**Hand-over after the visit: pyramid twisty puzzle**

The customer sells toys and games through shops and online, and wants a hand puzzle in the shape of a regular pyramid with four equal triangular faces. Each face shows nine triangular fields of one colour. The player turns a corner tip by itself, or the tip together with the layer under it, about the axis through that corner. That mixes the colours, and the aim is to bring each face back to one colour. It is for players of six and up. They plan on 300,000 a year.

What they need:

- Along any edge, solved and ready to pack, no more than 110 mm. Mass no more than 100 g.
- Each colour field at least 20 mm wide, so that it reads across a table.
- Every tip and every layer turns both ways without end, and the player feels it settle at each third of a turn. Turning a tip must not drag its layer along.
- A child's finger starts a turn with no more than 3 N, pushing 30 mm from the axis for a layer and 12 mm for a tip.
- Children tug at things. A pull or sideways push of 25 N on any tip or edge must not take the puzzle apart.
- Keen players like it loose and beginners like it firm. They want to set this at home with ordinary household tools.
- Duty is a few hundred quick turns a day. It is used indoors and carried in school bags, among crumbs and dust.
- EN 71-1 and EN 71-3 apply.

The maker is a general toy factory with injection and blow moulding, metal pressing, machining, wire forming, die cutting, printing, painting and assembly lines. It buys from the usual suppliers of fasteners, bearings, magnets, films, adhesives and lubricants.

---

## What moves, and what pulls on it

Four axes run from the middle to the corners, at 109.47° to one another. Fourteen pieces show: four tips, four centres under them, and six edges. Tips and centres can each have a fixed axis. An edge cannot, because it belongs to two layers and changes partners at every turn. Holding the edges is therefore the main problem.

I design for 30 N on a tip or an edge, which leaves a margin over the 25 N asked.

## Size, and why it is hollow

I take a pyramid of 100 mm between sharp corners, so each field has 33.3 mm to sit in. The real faces stand 0.7 mm outside it, which leaves the colour fields room beside ridges rounded to 2 mm.

Solid pieces would bring the puzzle to about 130 g in ABS. To make 100 g, a solid one would have to shrink by about 8%, and its thick pieces would sink and cool slowly in the mould. Shells with 1.5 mm walls keep the size.

## Edges hooked under the centres

Each edge lies in the V between two centres. Its foot passes through the slot between them and spreads inside a spherical track of radius 16.5 mm, hollowed out of all four centres. The foot runs with 0.15 mm of clearance and reaches 3.9 mm past each centre's face. The V stops the edge from going in, and the foot stops it from coming out.

During a turn the feet cross from one centre to the next. The gaps there are about 5 mm before the lips are rounded, and a foot is 18 mm long, so it always bridges them. Neighbouring feet pass 2 mm apart.

## One screw and spring for tip and layer

Centres snapped onto a core would need fewer pieces, but their clearance would be fixed in the mould and the player couldn't set it. I use a screw on each axis, with a spring under its head. The spring presses the tip base on the centre cap, the cap on the centre body, and the body on the core's arm.

The spring has 0.6 mm wire, is 5 mm across and has seven active coils. At about 2.2 N/mm, pressed 2.7 mm, it gives 6 N. One turn of the screw is 1.1 mm, or 2.4 N.

A 30 N pull on an edge puts about 16 N on each of its two centres, some 12 N of it along the screw. That beats the spring, so the centres lift until it shuts, after 1.5 to 2.1 mm. The lips then draw back by up to 2.1 × 0.82 = 1.7 mm, which leaves about 2 mm of the foot's hook. With the screws one turn looser the centres lift up to 3.2 mm, the lips draw back 2.6 mm, and about 1 mm is left, mostly on rounded lips. A foot reaching only 2.9 mm would have almost nothing left there. A straight 30 N pull on a tip shuts the spring too, and goes in full into the screw's thread in the core.

## The click

Magnets would click well, but small strong ones are a swallowing hazard that EN 71-1 limits. Moulded ridges would have to lift a whole centre against its spring, so the click would change with the player's setting. I use 3 mm steel balls on springs of their own.

Each centre has three balls, one in each sliding face, that drop 0.5 mm into 30° seats in the edges. Three balls hold a layer: 3 × 0.8 N × tan 30° × 20.5 mm = 28 N mm, rising to about 35 N mm as their springs are pressed.

A tip has one ball at 7.3 mm radius and three 40° seats. Its spring is the same, fitted shorter for 1.2 N: 1.2 N × tan 40° × 7.3 mm = 7 N mm. Greased friction takes about 6 N × 0.12 × 4.8 mm = 3.5 N mm on the thrust ring and 6 N × 0.12 × 2.2 mm = 1.6 N mm at the end of the tension spring, so the tip should be pulled home, with little to spare. Starting a tip takes about 14 N mm. Some 12 N mm of that reaches the layer, well below what holds it.

Where a sliding face ends, nothing faces a layer's ball. A sleeve with a 2.75 mm mouth keeps it in.

A tug on a tip set one turn looser can open 0.2 + 2.1 + 1.1 = 3.4 mm over its 3 mm ball, enough to let it out. So the tip's pocket has a 2.75 mm mouth too, moulded in the centre cap. Its ball and spring go in from beneath, and a pressed plug closes it.

## Materials and moulds

- **Core, 300,000 a year:** acetal, which slides well on ABS and takes a thread-forming screw that is reset. It is drawn along one arm. The three slanted pilots are drilled in a jig, which costs an operation but keeps slides out of the mould.
- **Centre body and cap, 1.2 million each:** ABS. Split in two, both are open shells. The seam lies on the sliding faces, out of sight. Blades from both mould halves form the slanted ball pockets through windows, so these need no slides either.
- **Edge half, 3.6 million:** ABS. Two alike halves make an edge, so one mould serves all six. The ball seats lie on the parting, and the sliding faces carry 0.5° of draft.
- **Tip base and tip cap, 1.2 million each:** ABS. The base is parted at its flange. The cap snaps over it with 0.25 mm ledges that strip off the mould core.
- **Ball sleeve, 3.6 million:** acetal, for its springy fingers.
- **Tip plug, 1.2 million:** ABS, a six-sided pin 3 mm long and 3.7 mm over the corners, in a 3.5 mm bore. The cap's mould draws the pocket from beneath, so its mouth needs no slide.

Caps and edge halves are joined by square pins, 2.6 mm over the corners, pressed into 2.4 mm round sockets. Only the corners bite, which spares the socket from splitting.

## Colour

Inlaid tiles would add 36 mouldings and need recesses in 1.5 mm walls. Paint needs masking on faces at many angles. I use 0.15 mm PVC film with adhesive, die-cut with 1.3 mm corners: 10.8 million stickers a year. They will wear before the mouldings do.

## Bought and coiled parts

The screw is a part-threaded ST2.9 × 32 tapping screw with a pan head and a size 1 cross recess, 8.5 mm of its thread in the core. The balls are standard. Both springs are coiled from wire, and one coiling run serves all 16 balls.

## Assembly

1. Turn each centre cap over, drop in the tip's ball and spring, and press in the plug. Press the body on the cap. Fit spring, ball and sleeve in each layer pocket. Press the edge halves together in pairs.
2. Grease each running face before it is covered. Put the first centre on the core, then the tip base, the tension spring and the screw. Hook in its three edges.
3. Add the second centre and two edges, the third centre and the last edge, then the fourth centre, which closes the track.
4. Set the four screws alike, snap on the tip caps and apply the stickers.

## Check against the brief

- **110 mm along an edge:** met, 97.6 mm over the rounded tips.
- **100 g:** met, 80 g.
- **Fields of 20 mm:** met, 24.2 mm.
- **Endless turning, settling at each third:** met by the layout. The feel is to be tested. A tip run dry, or set a full turn firmer, still clicks, but may no longer be pulled fully home. That stays open: the tip needs a stronger ball spring or steeper seats, worked out against the 28 N mm that holds the layer.
- **Tip leaves its layer alone:** met by calculation, 12 against 28 N mm.
- **3 N to start:** about 1.2 N for a layer before friction (35 N mm / 30 mm) and 1.2 N for a tip (14 N mm / 12 mm). To be tested.
- **25 N on a tip or edge:** to be tested, first on an edge with its screws one turn looser, where about 1 mm of hook is left once the springs shut. Looser than that it is missed, see setting at home. A tip cap should come off at about 50 N pulled straight, an estimate. What its 0.25 mm ledges hold when a sideways push tilts it has still to be worked out.
- **Setting at home:** to be tested, since the tip cap takes a pull of about 50 N. Turned half a step, its corners overhang and give the fingers a hold. The screw under it then turns with a small cross-head screwdriver. The leaflet allows one turn looser than we set it, from 6 N down to about 3.6 N, and no more. Each turn looser lets the centre lift 1.1 mm more, so a second would leave the feet about 0.3 mm of hook and could cost an edge at a hard tug. Nothing in the puzzle stops the screw of a player who goes on, and its head meets the tip cap's peg only about 1.5 turns looser. Before release the peg must grow by up to 0.5 mm, so that the cap no longer snaps on soon after the one turn allowed.
- **A few hundred turns a day:** wear of seats, track and stickers is to be tested. If the colour doesn't last, the film needs a clear laminate.
- **Crumbs and dust:** to be tested. Nothing is sealed, and the rounded corners leave a small opening in the middle of each face.
- **EN 71-1 and EN 71-3:** to be tested. Small parts call for a warning for children under three.

One more trade-off remains. Because the faces stand out, the layer cut is 0.23 mm and the tip cut 1.2 mm away from exact thirds of the pyramid that these faces would make with sharp corners.

design.py (build123d, millimetres) builds the pieces and their assembly, and ends with product, the parts list, where each made piece names the folder of its shop programs. Its other words: bodies: what moves as one, the first standing still; joins: how the copies of a body hold; joints: a tree, each at 0 in the pose drawn; followers: pushed along until they touch; springs: their two ends; order: each copy with the way it comes from, and how far; show: about six seconds of the product at work; yearly: how many are made in a year; spec: the ratings, loads, sizes and flows of such a product.

FILE: design.py
from itertools import combinations, permutations
from math import acos, cos, degrees, radians, sin, sqrt, tan

from build123d import *


# The pyramid. Its mouldings are built about its middle.
EDGE = 100
INRADIUS = EDGE / sqrt(24)
AXIS_ANGLE = degrees(acos(-1 / 3))
FACE = INRADIUS + 0.7  # the faces stand out, so that the round ridges leave the stickers room
LAYER_CUT, TIP_CUT = INRADIUS / 3, INRADIUS * 5 / 3
GAP = 0.2  # across a cut
CENTRE_SIDE, LAYER_FLOOR = LAYER_CUT - GAP / 2, LAYER_CUT + GAP / 2
CENTRE_TOP, TIP_FLOOR = TIP_CUT - GAP / 2, TIP_CUT + GAP / 2
RIDGE, ROUND = 2, 1.2  # radii of the six ridges, and of the edges along the cuts
STICKER_W, STICKER_R, STICKER_T = 24.2, 1.3, 0.15
STICKER_CORNER = (STICKER_W - 2 * STICKER_R) / sqrt(3) + 2 * STICKER_R  # middle to a corner before it is rounded
TIP_STICKER, CENTRE_STICKER, EDGE_STICKER = 38.5, 19, 19.3  # from the middle of a face
TIP_TURNS = {"top": 71, "rear": 56, "left": 57, "right": 51}  # degrees from home

# Mouldings
WALL, INNER_R, DRAFT, SHUT_OFF = 1.5, 0.6, 0.5, 3
GRIP, GRIP_L, LEAD_IN = 0.2, 3, 0.3  # a square pin's interference over its corners, its gripping length and chamfer
RUNNING = 0.3  # play of bush, screw, balls and feet, on the diameter
PIN_D, POST_D, SOCKET_D = 2.4, 3, 4.8
CAP_PIN_R, CAP_SOCKET_Z, CAP_SOCKET_DEPTH, LEG_R = 10, 22, 6.5, 17.7
WEB_R, WEB_Z = 15, 30  # webs in the centre cap's corners back the points of the sliding faces
EDGE_PIN_X, EDGE_PIN_Z, EDGE_SOCKET_DEPTH = 3.3, 26, 4.5
TRACK_R, FOOT_R = 16.5, 0.5  # the sphere in which the feet run, and the round on its lip and on the feet
FOOT_DEPTH, FOOT_Z, FOOT_L, FOOT_SLOT_W, FOOT_SLOT_L = 4, 11.3, 18, 2.4, 10  # deep enough to hook with the screws a turn looser
ARM_D, ARM_L, PILOT_D, PILOT_DEPTH, DRILL_POINT = 6.4, 13.5, 2.3, 10.5, 118
RELIEF_D, RELIEF_AT = 1.7, (4.1, 8.5)  # small holes core out the three slanted arms, whose pilots are drilled after moulding
BUSH_D, BUSH_BORE, BUSH_BOTTOM, BUSH_TOP, THRUST_D = 8.4, 6, 28, 44, 10.4
FLANGE_T, FLANGE_CORNER, PEG_D, PEG_L, PEG_BORE = 2, 15, 5.9, 3, 3.4
LEDGE, LEDGE_L = 0.25, 13  # the tip cap snaps over the flange; about 50 N pulls it off, so that the screw can be set
FLANGE_Z = TIP_FLOOR + FLANGE_T / 2  # where the flange is widest
FLANGE_R = (3 * (FACE - WALL) - FLANGE_Z) / sqrt(8)

# Screw and tension spring
SCREW_D, SCREW_L, THREAD_L, PITCH = 2.9, 32, 10.5, 1.1  # ST2.9 thread, 8.5 mm of it in the core and 2 left for setting
HEAD_D, HEAD_H, HEAD_R = 5.6, 2.4, 0.8  # ISO 7049 pan head
CROSS_L, CROSS_W, CROSS_DEPTH = 3, 0.8, 1.5  # cross recess for a size 1 driver, with straight flanks
TENSION = dict(wire=0.6, outer=5, active_coils=7, free_length=10.2, fitted_length=7.5)  # 6 N; it shuts before a foot can come free
SPRING_SEAT = BUSH_BOTTOM + WALL
HEAD_SEAT = SPRING_SEAT + TENSION["fitted_length"]

# Ball detents
BALL_D, LAYER_ORBIT, TIP_ORBIT = 3, 20.5, 7.3
SINK, SEAT_SLOPE, TIP_SEAT_SLOPE, SEAT_DEPTH = 0.5, 30, 40, 0.6  # how far a ball drops into its seat, and the seat's cone
POCKET_D, SLEEVE_D, MOUTH_D, LIP, BORE_TAPER, BOSS_D, TIP_BOSS_D = 5.4, 5.3, 2.75, 0.1, 2.5, 8.4, 5.8
FINGERS, CATCH, BARB, BARB_LAND, SLOT_W, SLOT_FROM = 5, 5.4, 0.35, 0.5, 1.1, 1  # a sleeve's barbed fingers snap behind a shoulder
DETENT = dict(wire=0.25, outer=2.7, active_coils=7, free_length=7, fitted_length=5)  # 0.8 N
TIP_DETENT = dict(DETENT, fitted_length=3.5)  # the same spring in a shallower pocket; 1.2 N clicks a tip home on its greased thrust ring
BALL_BORE, BARB_D = BALL_D + RUNNING, POCKET_D + 2 * BARB
LIP_ROOT = -LIP - (BALL_BORE - MOUTH_D) / 2 / tan(radians(SEAT_SLOPE))  # where a mouth has widened to the bore
PLUG_D = 3.5  # bore for the plug that closes a tip's pocket from beneath
BALL_PRESSED = BALL_D / 2 - GAP  # depth of a ball's middle while it rides on a face,
BALL_SEATED = BALL_PRESSED - SINK  # in its seat,
BALL_OUT = LIP + sqrt(BALL_D**2 - MOUTH_D**2) / 2  # and against the lip of its mouth
BALL_TO_SPRING = sqrt(BALL_D**2 - (DETENT["outer"] - 2 * DETENT["wire"]) ** 2) / 2
POCKET_L = BALL_SEATED + BALL_TO_SPRING + DETENT["fitted_length"]
TIP_POCKET_L = BALL_PRESSED + BALL_TO_SPRING + TIP_DETENT["fitted_length"]
WINDOW_FROM, WINDOW_TO = 0.9, 6  # a slanted pocket is moulded in three lengths through windows, in place of a slide

# Core, centre and tip stand on the axis UP; SIDES are the three other axes.
UP = Vector(0, 0, 1)
SIDES = [UP.rotate(Axis.Y, AXIS_ANGLE).rotate(Axis.Z, a) for a in (0, 120, 240)]
OUTSIDES = [-side for side in SIDES]
ARM_END = Rot(Y=AXIS_ANGLE) * Pos(Z=ARM_L)
LAYER_POCKET = Rot(Y=AXIS_ANGLE) * Pos(-LAYER_ORBIT, 0, CENTRE_SIDE)
TIP_POCKET = Pos(TIP_ORBIT, 0, CENTRE_TOP)
# An edge points along z and lies along x, between two axes; its halves meet at y = 0.
EDGE_OUTSIDES = [UP.rotate(Axis.X, s * AXIS_ANGLE / 2) for s in (1, -1)]
EDGE_FLANKS = [-UP.rotate(Axis.X, DRAFT).rotate(Axis.Y, s * AXIS_ANGLE / 2) for s in (1, -1)]
EDGE_SEATS = [Rot(Z=a) * Rot(Y=AXIS_ANGLE / 2) * Pos(-LAYER_ORBIT, 0, LAYER_FLOOR) for a in (0, 180)]
EDGE_PIN, EDGE_SOCKET = [Pos(s * EDGE_PIN_X, 0, EDGE_PIN_Z) * Rot(X=-90) for s in (1, -1)]
ABOVE, BELOW = (Align.CENTER, Align.CENTER, Align.MIN), (Align.CENTER, Align.CENTER, Align.MAX)


def facets(*cuts, radius=0):
    """A block cut to flat faces, its edges rounded. Each cut: outward normals, and their distance from the middle."""
    with BuildPart() as block:
        Box(2 * EDGE, 2 * EDGE, 2 * EDGE)
        for normals, distance in cuts:
            for normal in normals:
                split(bisect_by=Plane(normal * (distance - radius), z_dir=normal), keep=Keep.BOTTOM)
        if radius:
            offset(amount=radius, kind=Kind.ARC)
    return block.part


def post(d, start, end, draft=DRAFT):
    """A drafted post along z, d across at its start; a negative draft makes it thicker toward its end."""
    length = abs(end - start)
    with BuildPart() as cone:
        with Locations(Plane((0, 0, start), z_dir=(0, 0, end - start))):
            Cone(d / 2, d / 2 - length * tan(radians(draft)), length, align=ABOVE)
    return cone.part


def socket(depth):
    """Under z = 0: straight where the pin grips, and drafted beyond."""
    with BuildPart() as hole:
        Cylinder(PIN_D / 2, GRIP_L, align=BELOW)
        add(post(PIN_D, -GRIP_L, -depth))
    return hole.part


def pin():
    """Under z = 0: square, so that only its corners bite into the round socket, like a knurl, and the socket doesn't split."""
    with BuildPart() as stud:
        with BuildSketch():
            RegularPolygon((PIN_D + GRIP) / 2, 4)
        extrude(amount=-GRIP_L - LEAD_IN)
        chamfer(stud.faces().sort_by(Axis.Z)[0].edges(), LEAD_IN)
    return stud.part


def layer_pocket():
    """Takes a sleeve; it widens behind the shoulder on which the barbs catch."""
    with BuildPart() as hole:
        with Locations(LAYER_POCKET):
            Cylinder(POCKET_D / 2, CATCH, align=BELOW)
            with Locations((0, 0, -CATCH)):
                Cylinder((BARB_D + GAP) / 2, POCKET_L - CATCH, align=BELOW)
    return hole.part


def window(way, start, end, width, beyond=0):
    """Opens a length of the slanted pocket upward (way 1) or downward (way -1)."""
    lean = -way * tan(radians(SHUT_OFF))
    return Pos((LAYER_POCKET * Pos(Z=-(start + end) / 2)).position) * facets(
        ([Vector(1, 0, lean), Vector(-1, 0, lean)], ((end - start) * SIDES[0].X + GAP) / 2),
        ([Vector(0, 1, lean), Vector(0, -1, lean)], (width + GAP) / 2),
        ([UP * way], BOSS_D), ([LAYER_POCKET.x_axis.direction * way], beyond))


def upper_window(beyond=0):
    with BuildPart() as room:
        add(window(1, WINDOW_FROM, WINDOW_TO, BARB_D + GAP, beyond))
        split(bisect_by=Plane(LAYER_POCKET * Pos(Z=-CATCH)), keep=Keep.BOTTOM)
        add(window(1, WINDOW_FROM, WINDOW_TO, POCKET_D, beyond))
    return room.part


def lower_windows():
    with BuildPart() as room:
        add([window(-1, -POCKET_D, WINDOW_FROM, POCKET_D), window(-1, WINDOW_TO, 2 * POCKET_L, BARB_D + GAP)])
        split(bisect_by=Plane(LAYER_POCKET * Pos(Z=-POCKET_L)), keep=Keep.TOP)
    return room.part


def hub_bore():
    """Narrowest at the top, where it runs on the screw's plain shank."""
    return post(SCREW_D + RUNNING, CAP_SOCKET_Z, ARM_L, draft=-DRAFT)


def tip_pocket():
    """Drawn from beneath, so that its mouth can keep the ball in; straight where the plug grips."""
    with BuildPart() as hole:
        Cylinder(MOUTH_D / 2, LIP, align=BELOW)
        add(post(MOUTH_D, -LIP, LIP_ROOT, draft=-SEAT_SLOPE))
        add(post(BALL_BORE, LIP_ROOT, -TIP_POCKET_L, draft=-DRAFT))
        with Locations((0, 0, -TIP_POCKET_L)):
            Cylinder(PLUG_D / 2, GRIP_L, align=BELOW)
    return TIP_POCKET * hole.part


def seat(angle):
    """The cone into which a ball clicks, over z = 0."""
    slope = radians(angle)
    mouth = (BALL_D / 2 / cos(slope) - BALL_D / 2 + SINK) / tan(slope)
    return post(2 * mouth, 0, SEAT_DEPTH, draft=90 - angle)


def centre_cell():
    return facets((OUTSIDES, FACE), (SIDES, CENTRE_SIDE), ([UP], CENTRE_TOP), ([-UP], -LAYER_FLOOR), radius=ROUND)


def centre_cap_hollow(radius=INNER_R):
    return facets((OUTSIDES, FACE - WALL), ([UP], CENTRE_TOP - WALL), ([-UP], 0), radius=radius)


def centre_body_hollow():
    with BuildPart() as hollow:
        add(facets((SIDES, CENTRE_SIDE - WALL), ([UP], CENTRE_TOP), ([-UP], -LAYER_FLOOR - WALL)))
        Sphere(TRACK_R + WALL, mode=Mode.SUBTRACT)
    return hollow.part


def tip_hollow():
    return facets((OUTSIDES, FACE - WALL), ([-UP], -BUSH_BOTTOM), radius=INNER_R)


def flange():
    """Its upper bevel lies in the tip cap and is turned by it; the cap's ledges hook under its lower bevel."""
    with BuildPart() as plate:
        add(facets((OUTSIDES, FACE - WALL), ([UP], TIP_FLOOR + FLANGE_T), ([-UP], -FLANGE_Z),
                   ([Vector(side.X, side.Y).normalized() for side in SIDES], FLANGE_CORNER)))
        mirror(about=Plane.XY.offset(FLANGE_Z))
    return plate.part


def edge_cell(inset, ridge, rim):
    with BuildPart() as cell:
        add(facets((EDGE_OUTSIDES, FACE - inset), (EDGE_FLANKS, -LAYER_FLOOR - inset)))
        fillet(cell.edges().sort_by(Axis.Z)[-1], ridge)
        fillet([edge for flank in cell.faces().sort_by(Axis.Z)[:2] for edge in flank.edges()], rim)
    return cell.part


def edge_outside():
    """Half an edge with its foot, before it is cored out."""
    with BuildPart() as edge:
        add(facets((EDGE_FLANKS, FOOT_DEPTH - LAYER_CUT), ([-UP.rotate(Axis.X, DRAFT)], -FOOT_Z), ([Vector(0, 1, 0)], FOOT_L / 2)))
        Sphere(TRACK_R - RUNNING / 2, rotation=(90, 90, 0), mode=Mode.INTERSECT)
        fillet(edge.edges(), FOOT_R)
        add(edge_cell(0, RIDGE, ROUND))
        split(bisect_by=Plane.XZ, keep=Keep.BOTTOM)
    return edge.part


def core_holes():
    """The moulded holes: the upright pilot, which runs through the hub, and the reliefs."""
    with BuildPart() as holes:
        add(post(PILOT_D + GAP / 2, ARM_L, -ARM_D))
        with PolarLocations(0, 3), Locations(*[(r, 0) for r in RELIEF_AT]):
            add(post(RELIEF_D, ARM_D / 2, -ARM_D - 1))
    return holes.part


def core_blank():
    with BuildPart() as blank:
        with Locations(*[Plane((0, 0, 0), z_dir=axis) for axis in [UP, *SIDES]]):
            add(post(ARM_D, ARM_L, 0, draft=-DRAFT))
        add(core_holes(), mode=Mode.SUBTRACT)
    return blank.part


def make_core():
    with BuildPart() as core:
        add(core_blank())
        with PolarLocations(0, 3), Locations(ARM_END * Pos(Z=-PILOT_DEPTH)):
            Cylinder(PILOT_D / 2, PILOT_DEPTH, align=ABOVE, mode=Mode.SUBTRACT)
            Cone(0, PILOT_D / 2, PILOT_D / 2 / tan(radians(DRILL_POINT / 2)), align=BELOW, mode=Mode.SUBTRACT)
    return core.part


def make_centre_body():
    with BuildPart() as boss:  # round a ball pocket, with its sides run down to the dome
        with BuildSketch():
            Circle(BOSS_D / 2)
            Trapezoid(BOSS_D * (1 + 2 * tan(radians(SHUT_OFF))), BOSS_D, 90 - SHUT_OFF, rotation=90, align=(Align.CENTER, Align.MAX))
        extrude(amount=-POCKET_L - WALL)
    with BuildPart() as body:
        add(centre_cell())
        add(centre_cap_hollow(INNER_R + GAP), mode=Mode.INTERSECT)  # rounder than the cap's corners, so that it seats on the flats
        with BuildSketch():  # flats on the three legs, one of which takes the gate
            RegularPolygon(LEG_R, 3, major_radius=False)
        extrude(amount=CENTRE_TOP, mode=Mode.INTERSECT)
        add(centre_body_hollow(), mode=Mode.SUBTRACT)
        with PolarLocations(0, 3), Locations(LAYER_POCKET):
            add(boss.part)
        with PolarLocations(CAP_PIN_R, 3, start_angle=60):
            add(post(SOCKET_D, CAP_SOCKET_Z, FOOT_Z, draft=-DRAFT))
            add(Pos(Z=CAP_SOCKET_Z) * socket(CAP_SOCKET_DEPTH), mode=Mode.SUBTRACT)
        Sphere(TRACK_R, mode=Mode.SUBTRACT)
        fillet(body.faces().filter_by(GeomType.SPHERE).sort_by(SortBy.AREA)[-1].edges(), FOOT_R)
        add(post(ARM_D, ARM_L, TRACK_R + WALL / 2, draft=-DRAFT))  # bears on the core's arm
        add(post(ARM_D, CAP_SOCKET_Z, TRACK_R + WALL / 2, draft=-DRAFT))
        add(hub_bore(), mode=Mode.SUBTRACT)
        with PolarLocations(0, 3):
            for room in (layer_pocket(), upper_window(), lower_windows()):
                add(room, mode=Mode.SUBTRACT)
    return body.part


def make_centre_cap():
    with BuildPart() as inside:  # three webs and three pins
        add(facets((SIDES, CENTRE_SIDE - WALL), ([-UP], -WEB_Z)))
        with BuildSketch():
            RegularPolygon(WEB_R, 3, major_radius=False, rotation=60)
        extrude(amount=EDGE, mode=Mode.SUBTRACT)
        with PolarLocations(CAP_PIN_R, 3, start_angle=60):
            add(post(POST_D, CAP_SOCKET_Z, CENTRE_TOP, draft=-DRAFT))
            add(Pos(Z=CAP_SOCKET_Z) * pin())
        add(centre_cap_hollow(), mode=Mode.INTERSECT)
    with BuildPart() as cap:
        add(centre_cell())
        add(centre_cap_hollow(), mode=Mode.SUBTRACT)
        add(inside.part)
        add(post(BUSH_D + RUNNING + 2 * WALL, CENTRE_TOP - WALL, BUSH_BOTTOM))
        add(TIP_POCKET * post(TIP_BOSS_D, -WALL, -TIP_POCKET_L - GRIP_L))
        add(post(BUSH_D + RUNNING, CENTRE_TOP, BUSH_BOTTOM), mode=Mode.SUBTRACT)
        add(tip_pocket(), mode=Mode.SUBTRACT)
    return cap.part


def make_edge_half():
    with BuildPart() as hollow:
        add(edge_cell(WALL, INNER_R, INNER_R / 2))
        with BuildSketch(Plane.XZ), Locations((0, FOOT_Z + WALL)):  # cores out the foot
            RectangleRounded(FOOT_SLOT_W, 2 * FOOT_DEPTH, INNER_R, align=(Align.CENTER, Align.MIN))
        extrude(amount=-FOOT_SLOT_L / 2, taper=SHUT_OFF)
    with BuildPart() as posts:
        add(EDGE_PIN * post(POST_D, 0, INRADIUS, draft=-DRAFT))
        add(EDGE_SOCKET * post(SOCKET_D, 0, INRADIUS, draft=-DRAFT))
        add(hollow.part, mode=Mode.INTERSECT)
    with BuildPart() as half:
        add(edge_outside())
        add(hollow.part, mode=Mode.SUBTRACT)
        add(posts.part)
        add(EDGE_PIN * pin())
        add(EDGE_SOCKET * Rot(X=180) * socket(EDGE_SOCKET_DEPTH), mode=Mode.SUBTRACT)
        with Locations(*EDGE_SEATS):
            add(seat(SEAT_SLOPE), mode=Mode.SUBTRACT)
    return half.part


def make_tip_base():
    with BuildPart() as base:
        add(flange())
        add(post(BUSH_D, TIP_FLOOR, BUSH_BOTTOM))
        add(post(BUSH_D, TIP_FLOOR, BUSH_TOP))
        with Locations((0, 0, CENTRE_TOP)):
            Cylinder(THRUST_D / 2, GAP, align=ABOVE)
        add(post(BUSH_BORE, SPRING_SEAT, BUSH_TOP, draft=-DRAFT), mode=Mode.SUBTRACT)
        with Locations((0, 0, BUSH_BOTTOM)):
            Cylinder((SCREW_D + RUNNING) / 2, WALL, align=ABOVE, mode=Mode.SUBTRACT)
        with Locations((0, 0, TIP_FLOOR)), PolarLocations(TIP_ORBIT, 3):
            add(seat(TIP_SEAT_SLOPE), mode=Mode.SUBTRACT)
    return base.part


def make_tip_cap():
    with BuildPart() as ledges:
        with BuildSketch(Plane.XY.offset(FLANGE_Z)), PolarLocations(FLANGE_R - LEDGE, 3, start_angle=60):
            Rectangle(WALL, LEDGE_L, align=(Align.MIN, Align.CENTER))
        extrude(amount=-FLANGE_T)
        add(flange(), mode=Mode.SUBTRACT)
    with BuildPart() as hollow:
        add(tip_hollow())
        add(ledges.part, mode=Mode.SUBTRACT)
        add(post(PEG_D, BUSH_TOP - PEG_L, 3 * FACE, draft=-DRAFT), mode=Mode.SUBTRACT)  # the peg steadies the cap in the bush
    with BuildPart() as cap:
        add(facets((OUTSIDES, FACE), ([-UP], -TIP_FLOOR)))
        fillet(cap.edges().sort_by(Axis.Z)[-3:], RIDGE)
        fillet(cap.faces().sort_by(Axis.Z)[0].edges(), ROUND)
        add(hollow.part, mode=Mode.SUBTRACT)
        add(post(PEG_BORE, BUSH_TOP - PEG_L, 3 * FACE) & tip_hollow(), mode=Mode.SUBTRACT)
    return cap.part


def sleeve_slots():
    with BuildPart() as slots:
        with BuildSketch(Plane.XY.offset(-POCKET_L)), PolarLocations(POCKET_D / 2, FINGERS, start_angle=180 / FINGERS):
            Rectangle(BALL_D, SLOT_W)
        extrude(amount=POCKET_L - SLOT_FROM, taper=DRAFT)
    return slots.part


def make_ball_sleeve():
    with BuildPart() as sleeve:
        add(post(SLEEVE_D, -CATCH, 0))
        with Locations((0, 0, -CATCH)):
            Cylinder(BARB_D / 2, BARB_LAND, align=BELOW)
        add(post(BARB_D, -CATCH - BARB_LAND, RUNNING / 2 - POCKET_L, draft=SEAT_SLOPE))
        Cylinder(MOUTH_D / 2, LIP, align=BELOW, mode=Mode.SUBTRACT)
        add(post(MOUTH_D, -LIP, LIP_ROOT, draft=-SEAT_SLOPE), mode=Mode.SUBTRACT)
        add(post(BALL_BORE, LIP_ROOT, -POCKET_L, draft=-BORE_TAPER), mode=Mode.SUBTRACT)
        add(sleeve_slots(), mode=Mode.SUBTRACT)
    return sleeve.part


def make_tip_plug():
    """Under z = 0: six-sided, so that only its corners bite, and the tip's spring stands on its end."""
    with BuildPart() as plug:
        with BuildSketch():
            RegularPolygon((PLUG_D + GRIP) / 2, 6)
        extrude(amount=-GRIP_L)
        chamfer(plug.faces().sort_by(Axis.Z)[-1].edges(), LEAD_IN)
    return plug.part


def make_axis_screw():
    with BuildPart() as screw:
        Cylinder(HEAD_D / 2, HEAD_H, align=ABOVE)
        fillet(screw.edges().sort_by(Axis.Z)[-1], HEAD_R)
        Cylinder(SCREW_D / 2, SCREW_L, align=BELOW)
        chamfer(screw.edges().sort_by(Axis.Z)[0], PITCH / 2)
        with BuildSketch(Plane.XY.offset(HEAD_H)):
            Rectangle(CROSS_L, CROSS_W)
            Rectangle(CROSS_W, CROSS_L)
        extrude(amount=-CROSS_DEPTH, mode=Mode.SUBTRACT)
    return screw.part


def coil(sizes):
    with BuildPart() as spring:
        with BuildSketch():
            Circle(sizes["outer"] / 2)
            Circle(sizes["outer"] / 2 - sizes["wire"], mode=Mode.SUBTRACT)
        extrude(amount=sizes["fitted_length"])
    return spring.part


def make_tension_spring():
    return coil(TENSION)


def make_detent_spring():
    return coil(DETENT)


def make_tip_spring():
    return coil(TIP_DETENT)


def make_ball():
    with BuildPart() as ball:
        Sphere(BALL_D / 2)
    return ball.part


def make_sticker():
    with BuildPart() as sticker:
        with BuildSketch() as outline:
            RegularPolygon(STICKER_CORNER, 3)
            fillet(outline.vertices(), STICKER_R)
        extrude(amount=STICKER_T)
    return sticker.part


CORNERS = list(TIP_TURNS)
AXES = [UP] + [side.rotate(Axis.Z, 90) for side in SIDES]
PAIRS = list(combinations(range(4), 2))
TIP_CORNER = (3 * (FACE - RIDGE) - TIP_FLOOR - ROUND) / sqrt(2) + (RIDGE - ROUND) * sqrt(3 / 2)  # axis to the middle of a corner's round
MIDDLE = Vector(0, 0, ROUND - SIDES[0].dot(Vector(-TIP_CORNER, 0, TIP_FLOOR + ROUND)))

def frame(z, toward):
    """At the puzzle's middle, with z along one direction and x toward another."""
    z = z.normalized()
    return Plane(MIDDLE, x_dir=toward - z * toward.dot(z), z_dir=z).location


def others(*axes):
    return [k for k in range(4) if k not in axes]


def halves(i, j):
    """The numbers of the two halves of the edge between two axes."""
    e = PAIRS.index((min(i, j), max(i, j)))
    return [2 * e + 1, 2 * e + 2]


def stickers(face):
    """The nine on the face opposite an axis: what each sticks on, and its place."""
    found = []
    for i in others(face):
        at = frame(-AXES[face], AXES[i]) * Pos(Z=FACE)
        n = min(halves(*others(face, i)), key=lambda n: HALVES[n - 1].y_axis.direction.dot(AXES[face]))
        found += [(f"Tip cap-{i + 1}", TIPS[i] * CENTRES[i].inverse() * at * Pos(TIP_STICKER, 0)),
                  (f"Centre cap-{i + 1}", at * Pos(CENTRE_STICKER, 0) * Rot(Z=180)),
                  (f"Edge half-{n}", at * Pos(-EDGE_STICKER, 0))]
    return found


CENTRES = [frame(AXES[i], AXES[0 if i == 1 else 1]) for i in range(4)]
TIPS = [place * Rot(Z=turn) for place, turn in zip(CENTRES, TIP_TURNS.values())]
HALVES = [frame(AXES[i] + AXES[j], AXES[n]) for i, j in PAIRS for n in (i, j)]
STICKERS = {f"{colour} sticker": stickers(face) for face, colour in enumerate(("Yellow", "Green", "Blue", "Red"))}
# Each detent: the centre that holds it, the axis that it faces, its mouth, and the depth of its ball
DETENTS = [(i, j, frame(AXES[i], AXES[j]) * LAYER_POCKET, BALL_SEATED) for i, j in permutations(range(4), 2)]
DETENTS += [(i, i, CENTRES[i] * TIP_POCKET, BALL_PRESSED) for i in range(4)]

if __name__ == "__main__":
    core, body, cap, half, base, tip = make_core(), make_centre_body(), make_centre_cap(), make_edge_half(), make_tip_base(), make_tip_cap()
    screw, tension, sleeve, ball, detent = make_axis_screw(), make_tension_spring(), make_ball_sleeve(), make_ball(), make_detent_spring()
    tip_spring, plug, sticker = make_tip_spring(), make_tip_plug(), make_sticker()
    assembly = Compound(children=[
        CENTRES[0] * core,  # Core-1
        *[place * body for place in CENTRES],  # Centre body
        *[place * cap for place in CENTRES],  # Centre cap
        *[place * half for place in HALVES],  # Edge half
        *[place * base for place in TIPS],  # Tip base
        *[place * tip for place in TIPS],  # Tip cap
        *[place * Pos(Z=HEAD_SEAT) * screw for place in CENTRES],  # Axis screw
        *[place * Pos(Z=SPRING_SEAT) * tension for place in CENTRES],  # Tension spring
        *[mouth * sleeve for i, j, mouth, _ in DETENTS if i != j],  # Ball sleeve
        *[mouth * Pos(Z=-depth) * ball for _, _, mouth, depth in DETENTS],  # Ball
        *[mouth * Pos(Z=-POCKET_L) * detent for i, j, mouth, _ in DETENTS if i != j],  # Detent spring
        *[mouth * Pos(Z=-TIP_POCKET_L) * tip_spring for i, j, mouth, _ in DETENTS if i == j],  # Tip spring
        *[mouth * Pos(Z=-TIP_POCKET_L) * plug for i, j, mouth, _ in DETENTS if i == j],  # Tip plug
        *[place * sticker for _, place in STICKERS["Yellow sticker"]],  # Yellow sticker
        *[place * sticker for _, place in STICKERS["Green sticker"]],  # Green sticker
        *[place * sticker for _, place in STICKERS["Blue sticker"]],  # Blue sticker
        *[place * sticker for _, place in STICKERS["Red sticker"]],  # Red sticker
    ])

bodies, joins, joints, followers, springs, order = {"core": ["Core-1"]}, [], [], [], [], []


def fix(copy, on, how):
    joins.append([copy, on, how])
    next(copies for copies in bodies.values() if on in copies).append(copy)


def put(copy, way, travel=40):
    return {"put": [copy], "from": way, "travel": travel}


# Centres and tips turn on the screws, with the puzzle held in the hand. The tension spring presses each on its seat.
# holds_by names the faces whose friction holds between clicks; at every 120 degrees the balls hold as well
for n, (corner, axis) in enumerate(zip(CORNERS, AXES), 1):
    centre, tip = f"{corner} centre", f"{corner} tip"
    bodies.update({centre: [f"Centre cap-{n}"], tip: [f"Tip base-{n}"]})
    fix(f"Tip plug-{n}", f"Centre cap-{n}", "press")
    fix(f"Centre body-{n}", f"Centre cap-{n}", "press")
    fix(f"Tip cap-{n}", f"Tip base-{n}", "snap")
    hinge = {"type": "hinge", "at": MIDDLE, "axis": axis, "lifted": True}
    joints.append({"name": f"{corner} layer", "on": "core", "moves": centre, **hinge, "holds_by": [f"Centre body-{n}", "Core-1"]})
    joints.append({"name": tip, "on": centre, "moves": tip, **hinge, "holds_by": [f"Tip base-{n}", f"Centre cap-{n}"]})
    springs.append({"copy": f"Tension spring-{n}", "from": [tip, MIDDLE + axis * SPRING_SEAT], "to": ["core", MIDDLE + axis * HEAD_SEAT]})

# An edge has no pivot: its foot runs in the track, it goes with whichever of its two centres is turned, and it changes partner every 120 degrees.
for i, j in PAIRS:
    edge, (a, b) = f"{CORNERS[i]}-{CORNERS[j]} edge", halves(i, j)
    bodies[edge] = [f"Edge half-{a}"]
    fix(f"Edge half-{b}", f"Edge half-{a}", "press")
    joints.append({"name": edge, "type": "hinge", "on": f"{CORNERS[i]} centre", "moves": edge, "at": MIDDLE, "axis": AXES[j]})
    followers.append({"joint": edge, "between": [f"Edge half-{a}", f"Centre body-{j + 1}"], "pushed": True})
    order.append({"group": edge, "steps": [{"put": [f"Edge half-{a}"]}, put(f"Edge half-{b}", HALVES[b - 1].y_axis.direction)]})

# A ball rides on its tip base, or on the three edges of the layer that it faces. Outward it stops at the lip of its mouth.
# It also rolls, and can sink until its spring shuts; its range ends where it is flush with the face
for n, (i, j, mouth, depth) in enumerate(DETENTS, 1):
    centre, ball, out = f"{CORNERS[i]} centre", f"ball {n}", mouth.z_axis.direction
    spring, floor = (f"Tip spring-{i + 1}", TIP_POCKET_L) if i == j else (f"Detent spring-{n}", POCKET_L)
    rides_on = [f"Tip base-{i + 1}"] if i == j else [f"Edge half-{h}" for k in (i, *others(i, j)) for h in halves(j, k)]
    bodies[ball] = [f"Ball-{n}"]
    if i != j:
        fix(f"Ball sleeve-{n}", f"Centre body-{i + 1}", "snap")
    joints.append({"name": ball, "type": "slide", "on": centre, "moves": ball, "at": mouth.position, "axis": out,
                   "range": [depth - BALL_D / 2, depth - BALL_OUT]})
    followers.append({"joint": ball, "between": [f"Ball-{n}", *rides_on], "toward": 1})
    springs.append({"copy": spring, "from": [centre, mouth.position - out * floor], "to": [ball, mouth.position - out * (depth + BALL_TO_SPRING)]})

# The centres are built aside, each from its upturned cap, which takes the tip's detent from beneath. Each is screwed on, and its edges are hooked under it from the side, pressing the balls back.
for i, corner in enumerate(CORNERS):
    detents = [put(f"{piece}-{n}", mouth.z_axis.direction, 10) for n, (k, j, mouth, _) in enumerate(DETENTS, 1) if k == i != j
               for piece in ("Detent spring", "Ball", "Ball sleeve")]
    tip_detent = [put(copy, -AXES[i], 10) for copy in (f"Ball-{len(DETENTS) - 3 + i}", f"Tip spring-{i + 1}", f"Tip plug-{i + 1}")]
    order.append({"group": f"{corner} centre", "steps": [{"put": [f"Centre cap-{i + 1}"]}, *tip_detent,
                                                         put(f"Centre body-{i + 1}", -AXES[i]), *detents]})
order.append({"put": ["Core-1"]})
for i, corner in enumerate(CORNERS):
    order += [put(copy, AXES[i]) for copy in (f"@{corner} centre", f"Tip base-{i + 1}",
                                              f"Tension spring-{i + 1}", f"Axis screw-{i + 1}")]
    order += [put(f"@{corner}-{CORNERS[j]} edge", (AXES[j] - AXES[i]).normalized(), 50) for j in range(i + 1, 4)]
order += [put(f"Tip cap-{i + 1}", AXES[i]) for i in range(4)]
for name, nine in STICKERS.items():
    for n, (on, place) in enumerate(nine, 1):
        fix(f"{name}-{n}", on, "glue")
        order.append(put(f"{name}-{n}", place.z_axis.direction, 5))

BLACK = "#0c0c0e plastic"
product = {
    "name": "Pyramid twisty puzzle",
    "yearly": 300000,
    "pieces": {
        "Core": {"folder": "core", "material": "acetal (POM)", "finish": BLACK},
        "Centre body": {"folder": "centre_body", "material": "ABS", "finish": BLACK},
        "Centre cap": {"folder": "centre_cap", "material": "ABS", "finish": BLACK},
        "Edge half": {"folder": "edge_half", "material": "ABS", "finish": BLACK},
        "Tip base": {"folder": "tip_base", "material": "ABS", "finish": BLACK},
        "Tip cap": {"folder": "tip_cap", "material": "ABS", "finish": BLACK},
        "Ball sleeve": {"folder": "ball_sleeve", "material": "acetal (POM)", "finish": BLACK},
        "Tip plug": {"folder": "tip_plug", "material": "ABS", "finish": BLACK},
        "Axis screw": {"bought": f"tapping screw ST{SCREW_D} x {SCREW_L}, pan head, cross recess, part-threaded",
                       "material": "steel", "finish": "zinc steel", "grams": 2,
                       "threads": [{"male": True, "d": SCREW_D, "pitch": -PITCH, "from": [0, 0, THREAD_L - SCREW_L], "to": [0, 0, -SCREW_L]}]},
        "Tension spring": {"folder": "tension_spring", "material": "spring steel", "finish": "steel"},
        "Detent spring": {"folder": "detent_spring", "material": "spring steel", "finish": "steel"},
        "Tip spring": {"folder": "tip_spring", "material": "spring steel", "finish": "steel"},
        "Ball": {"bought": "BALL 3"},
        **{name: {"folder": "sticker", "material": "PVC", "finish": f"{colour} plastic"}
           for name, colour in zip(STICKERS, ("#e0f01e", "#12d81c", "#165ae0", "#fe1d0d"))},
    },
    "bodies": bodies, "joins": joins, "joints": joints, "followers": followers, "springs": springs, "order": order,
    "show": [{"move": {f"{corner} tip": -turn for corner, turn in TIP_TURNS.items()}, "seconds": 1},
             *[{"move": {"top layer": turn}, "seconds": 0.6} for turn in (120, 240, 360)],
             *[{"move": {f"{corner} layer": turn}, "seconds": 0.8} for corner in ("right", "left") for turn in (120, 0)]],
    "spec": {"size": [98, None, None], "grams": 80,
             "loads": [{"on": "Tip cap-1", "newtons": 30, "way": [1, 0, 0]}, {"on": "Edge half-1", "newtons": 30, "way": AXES[0] + AXES[1]}]},
}
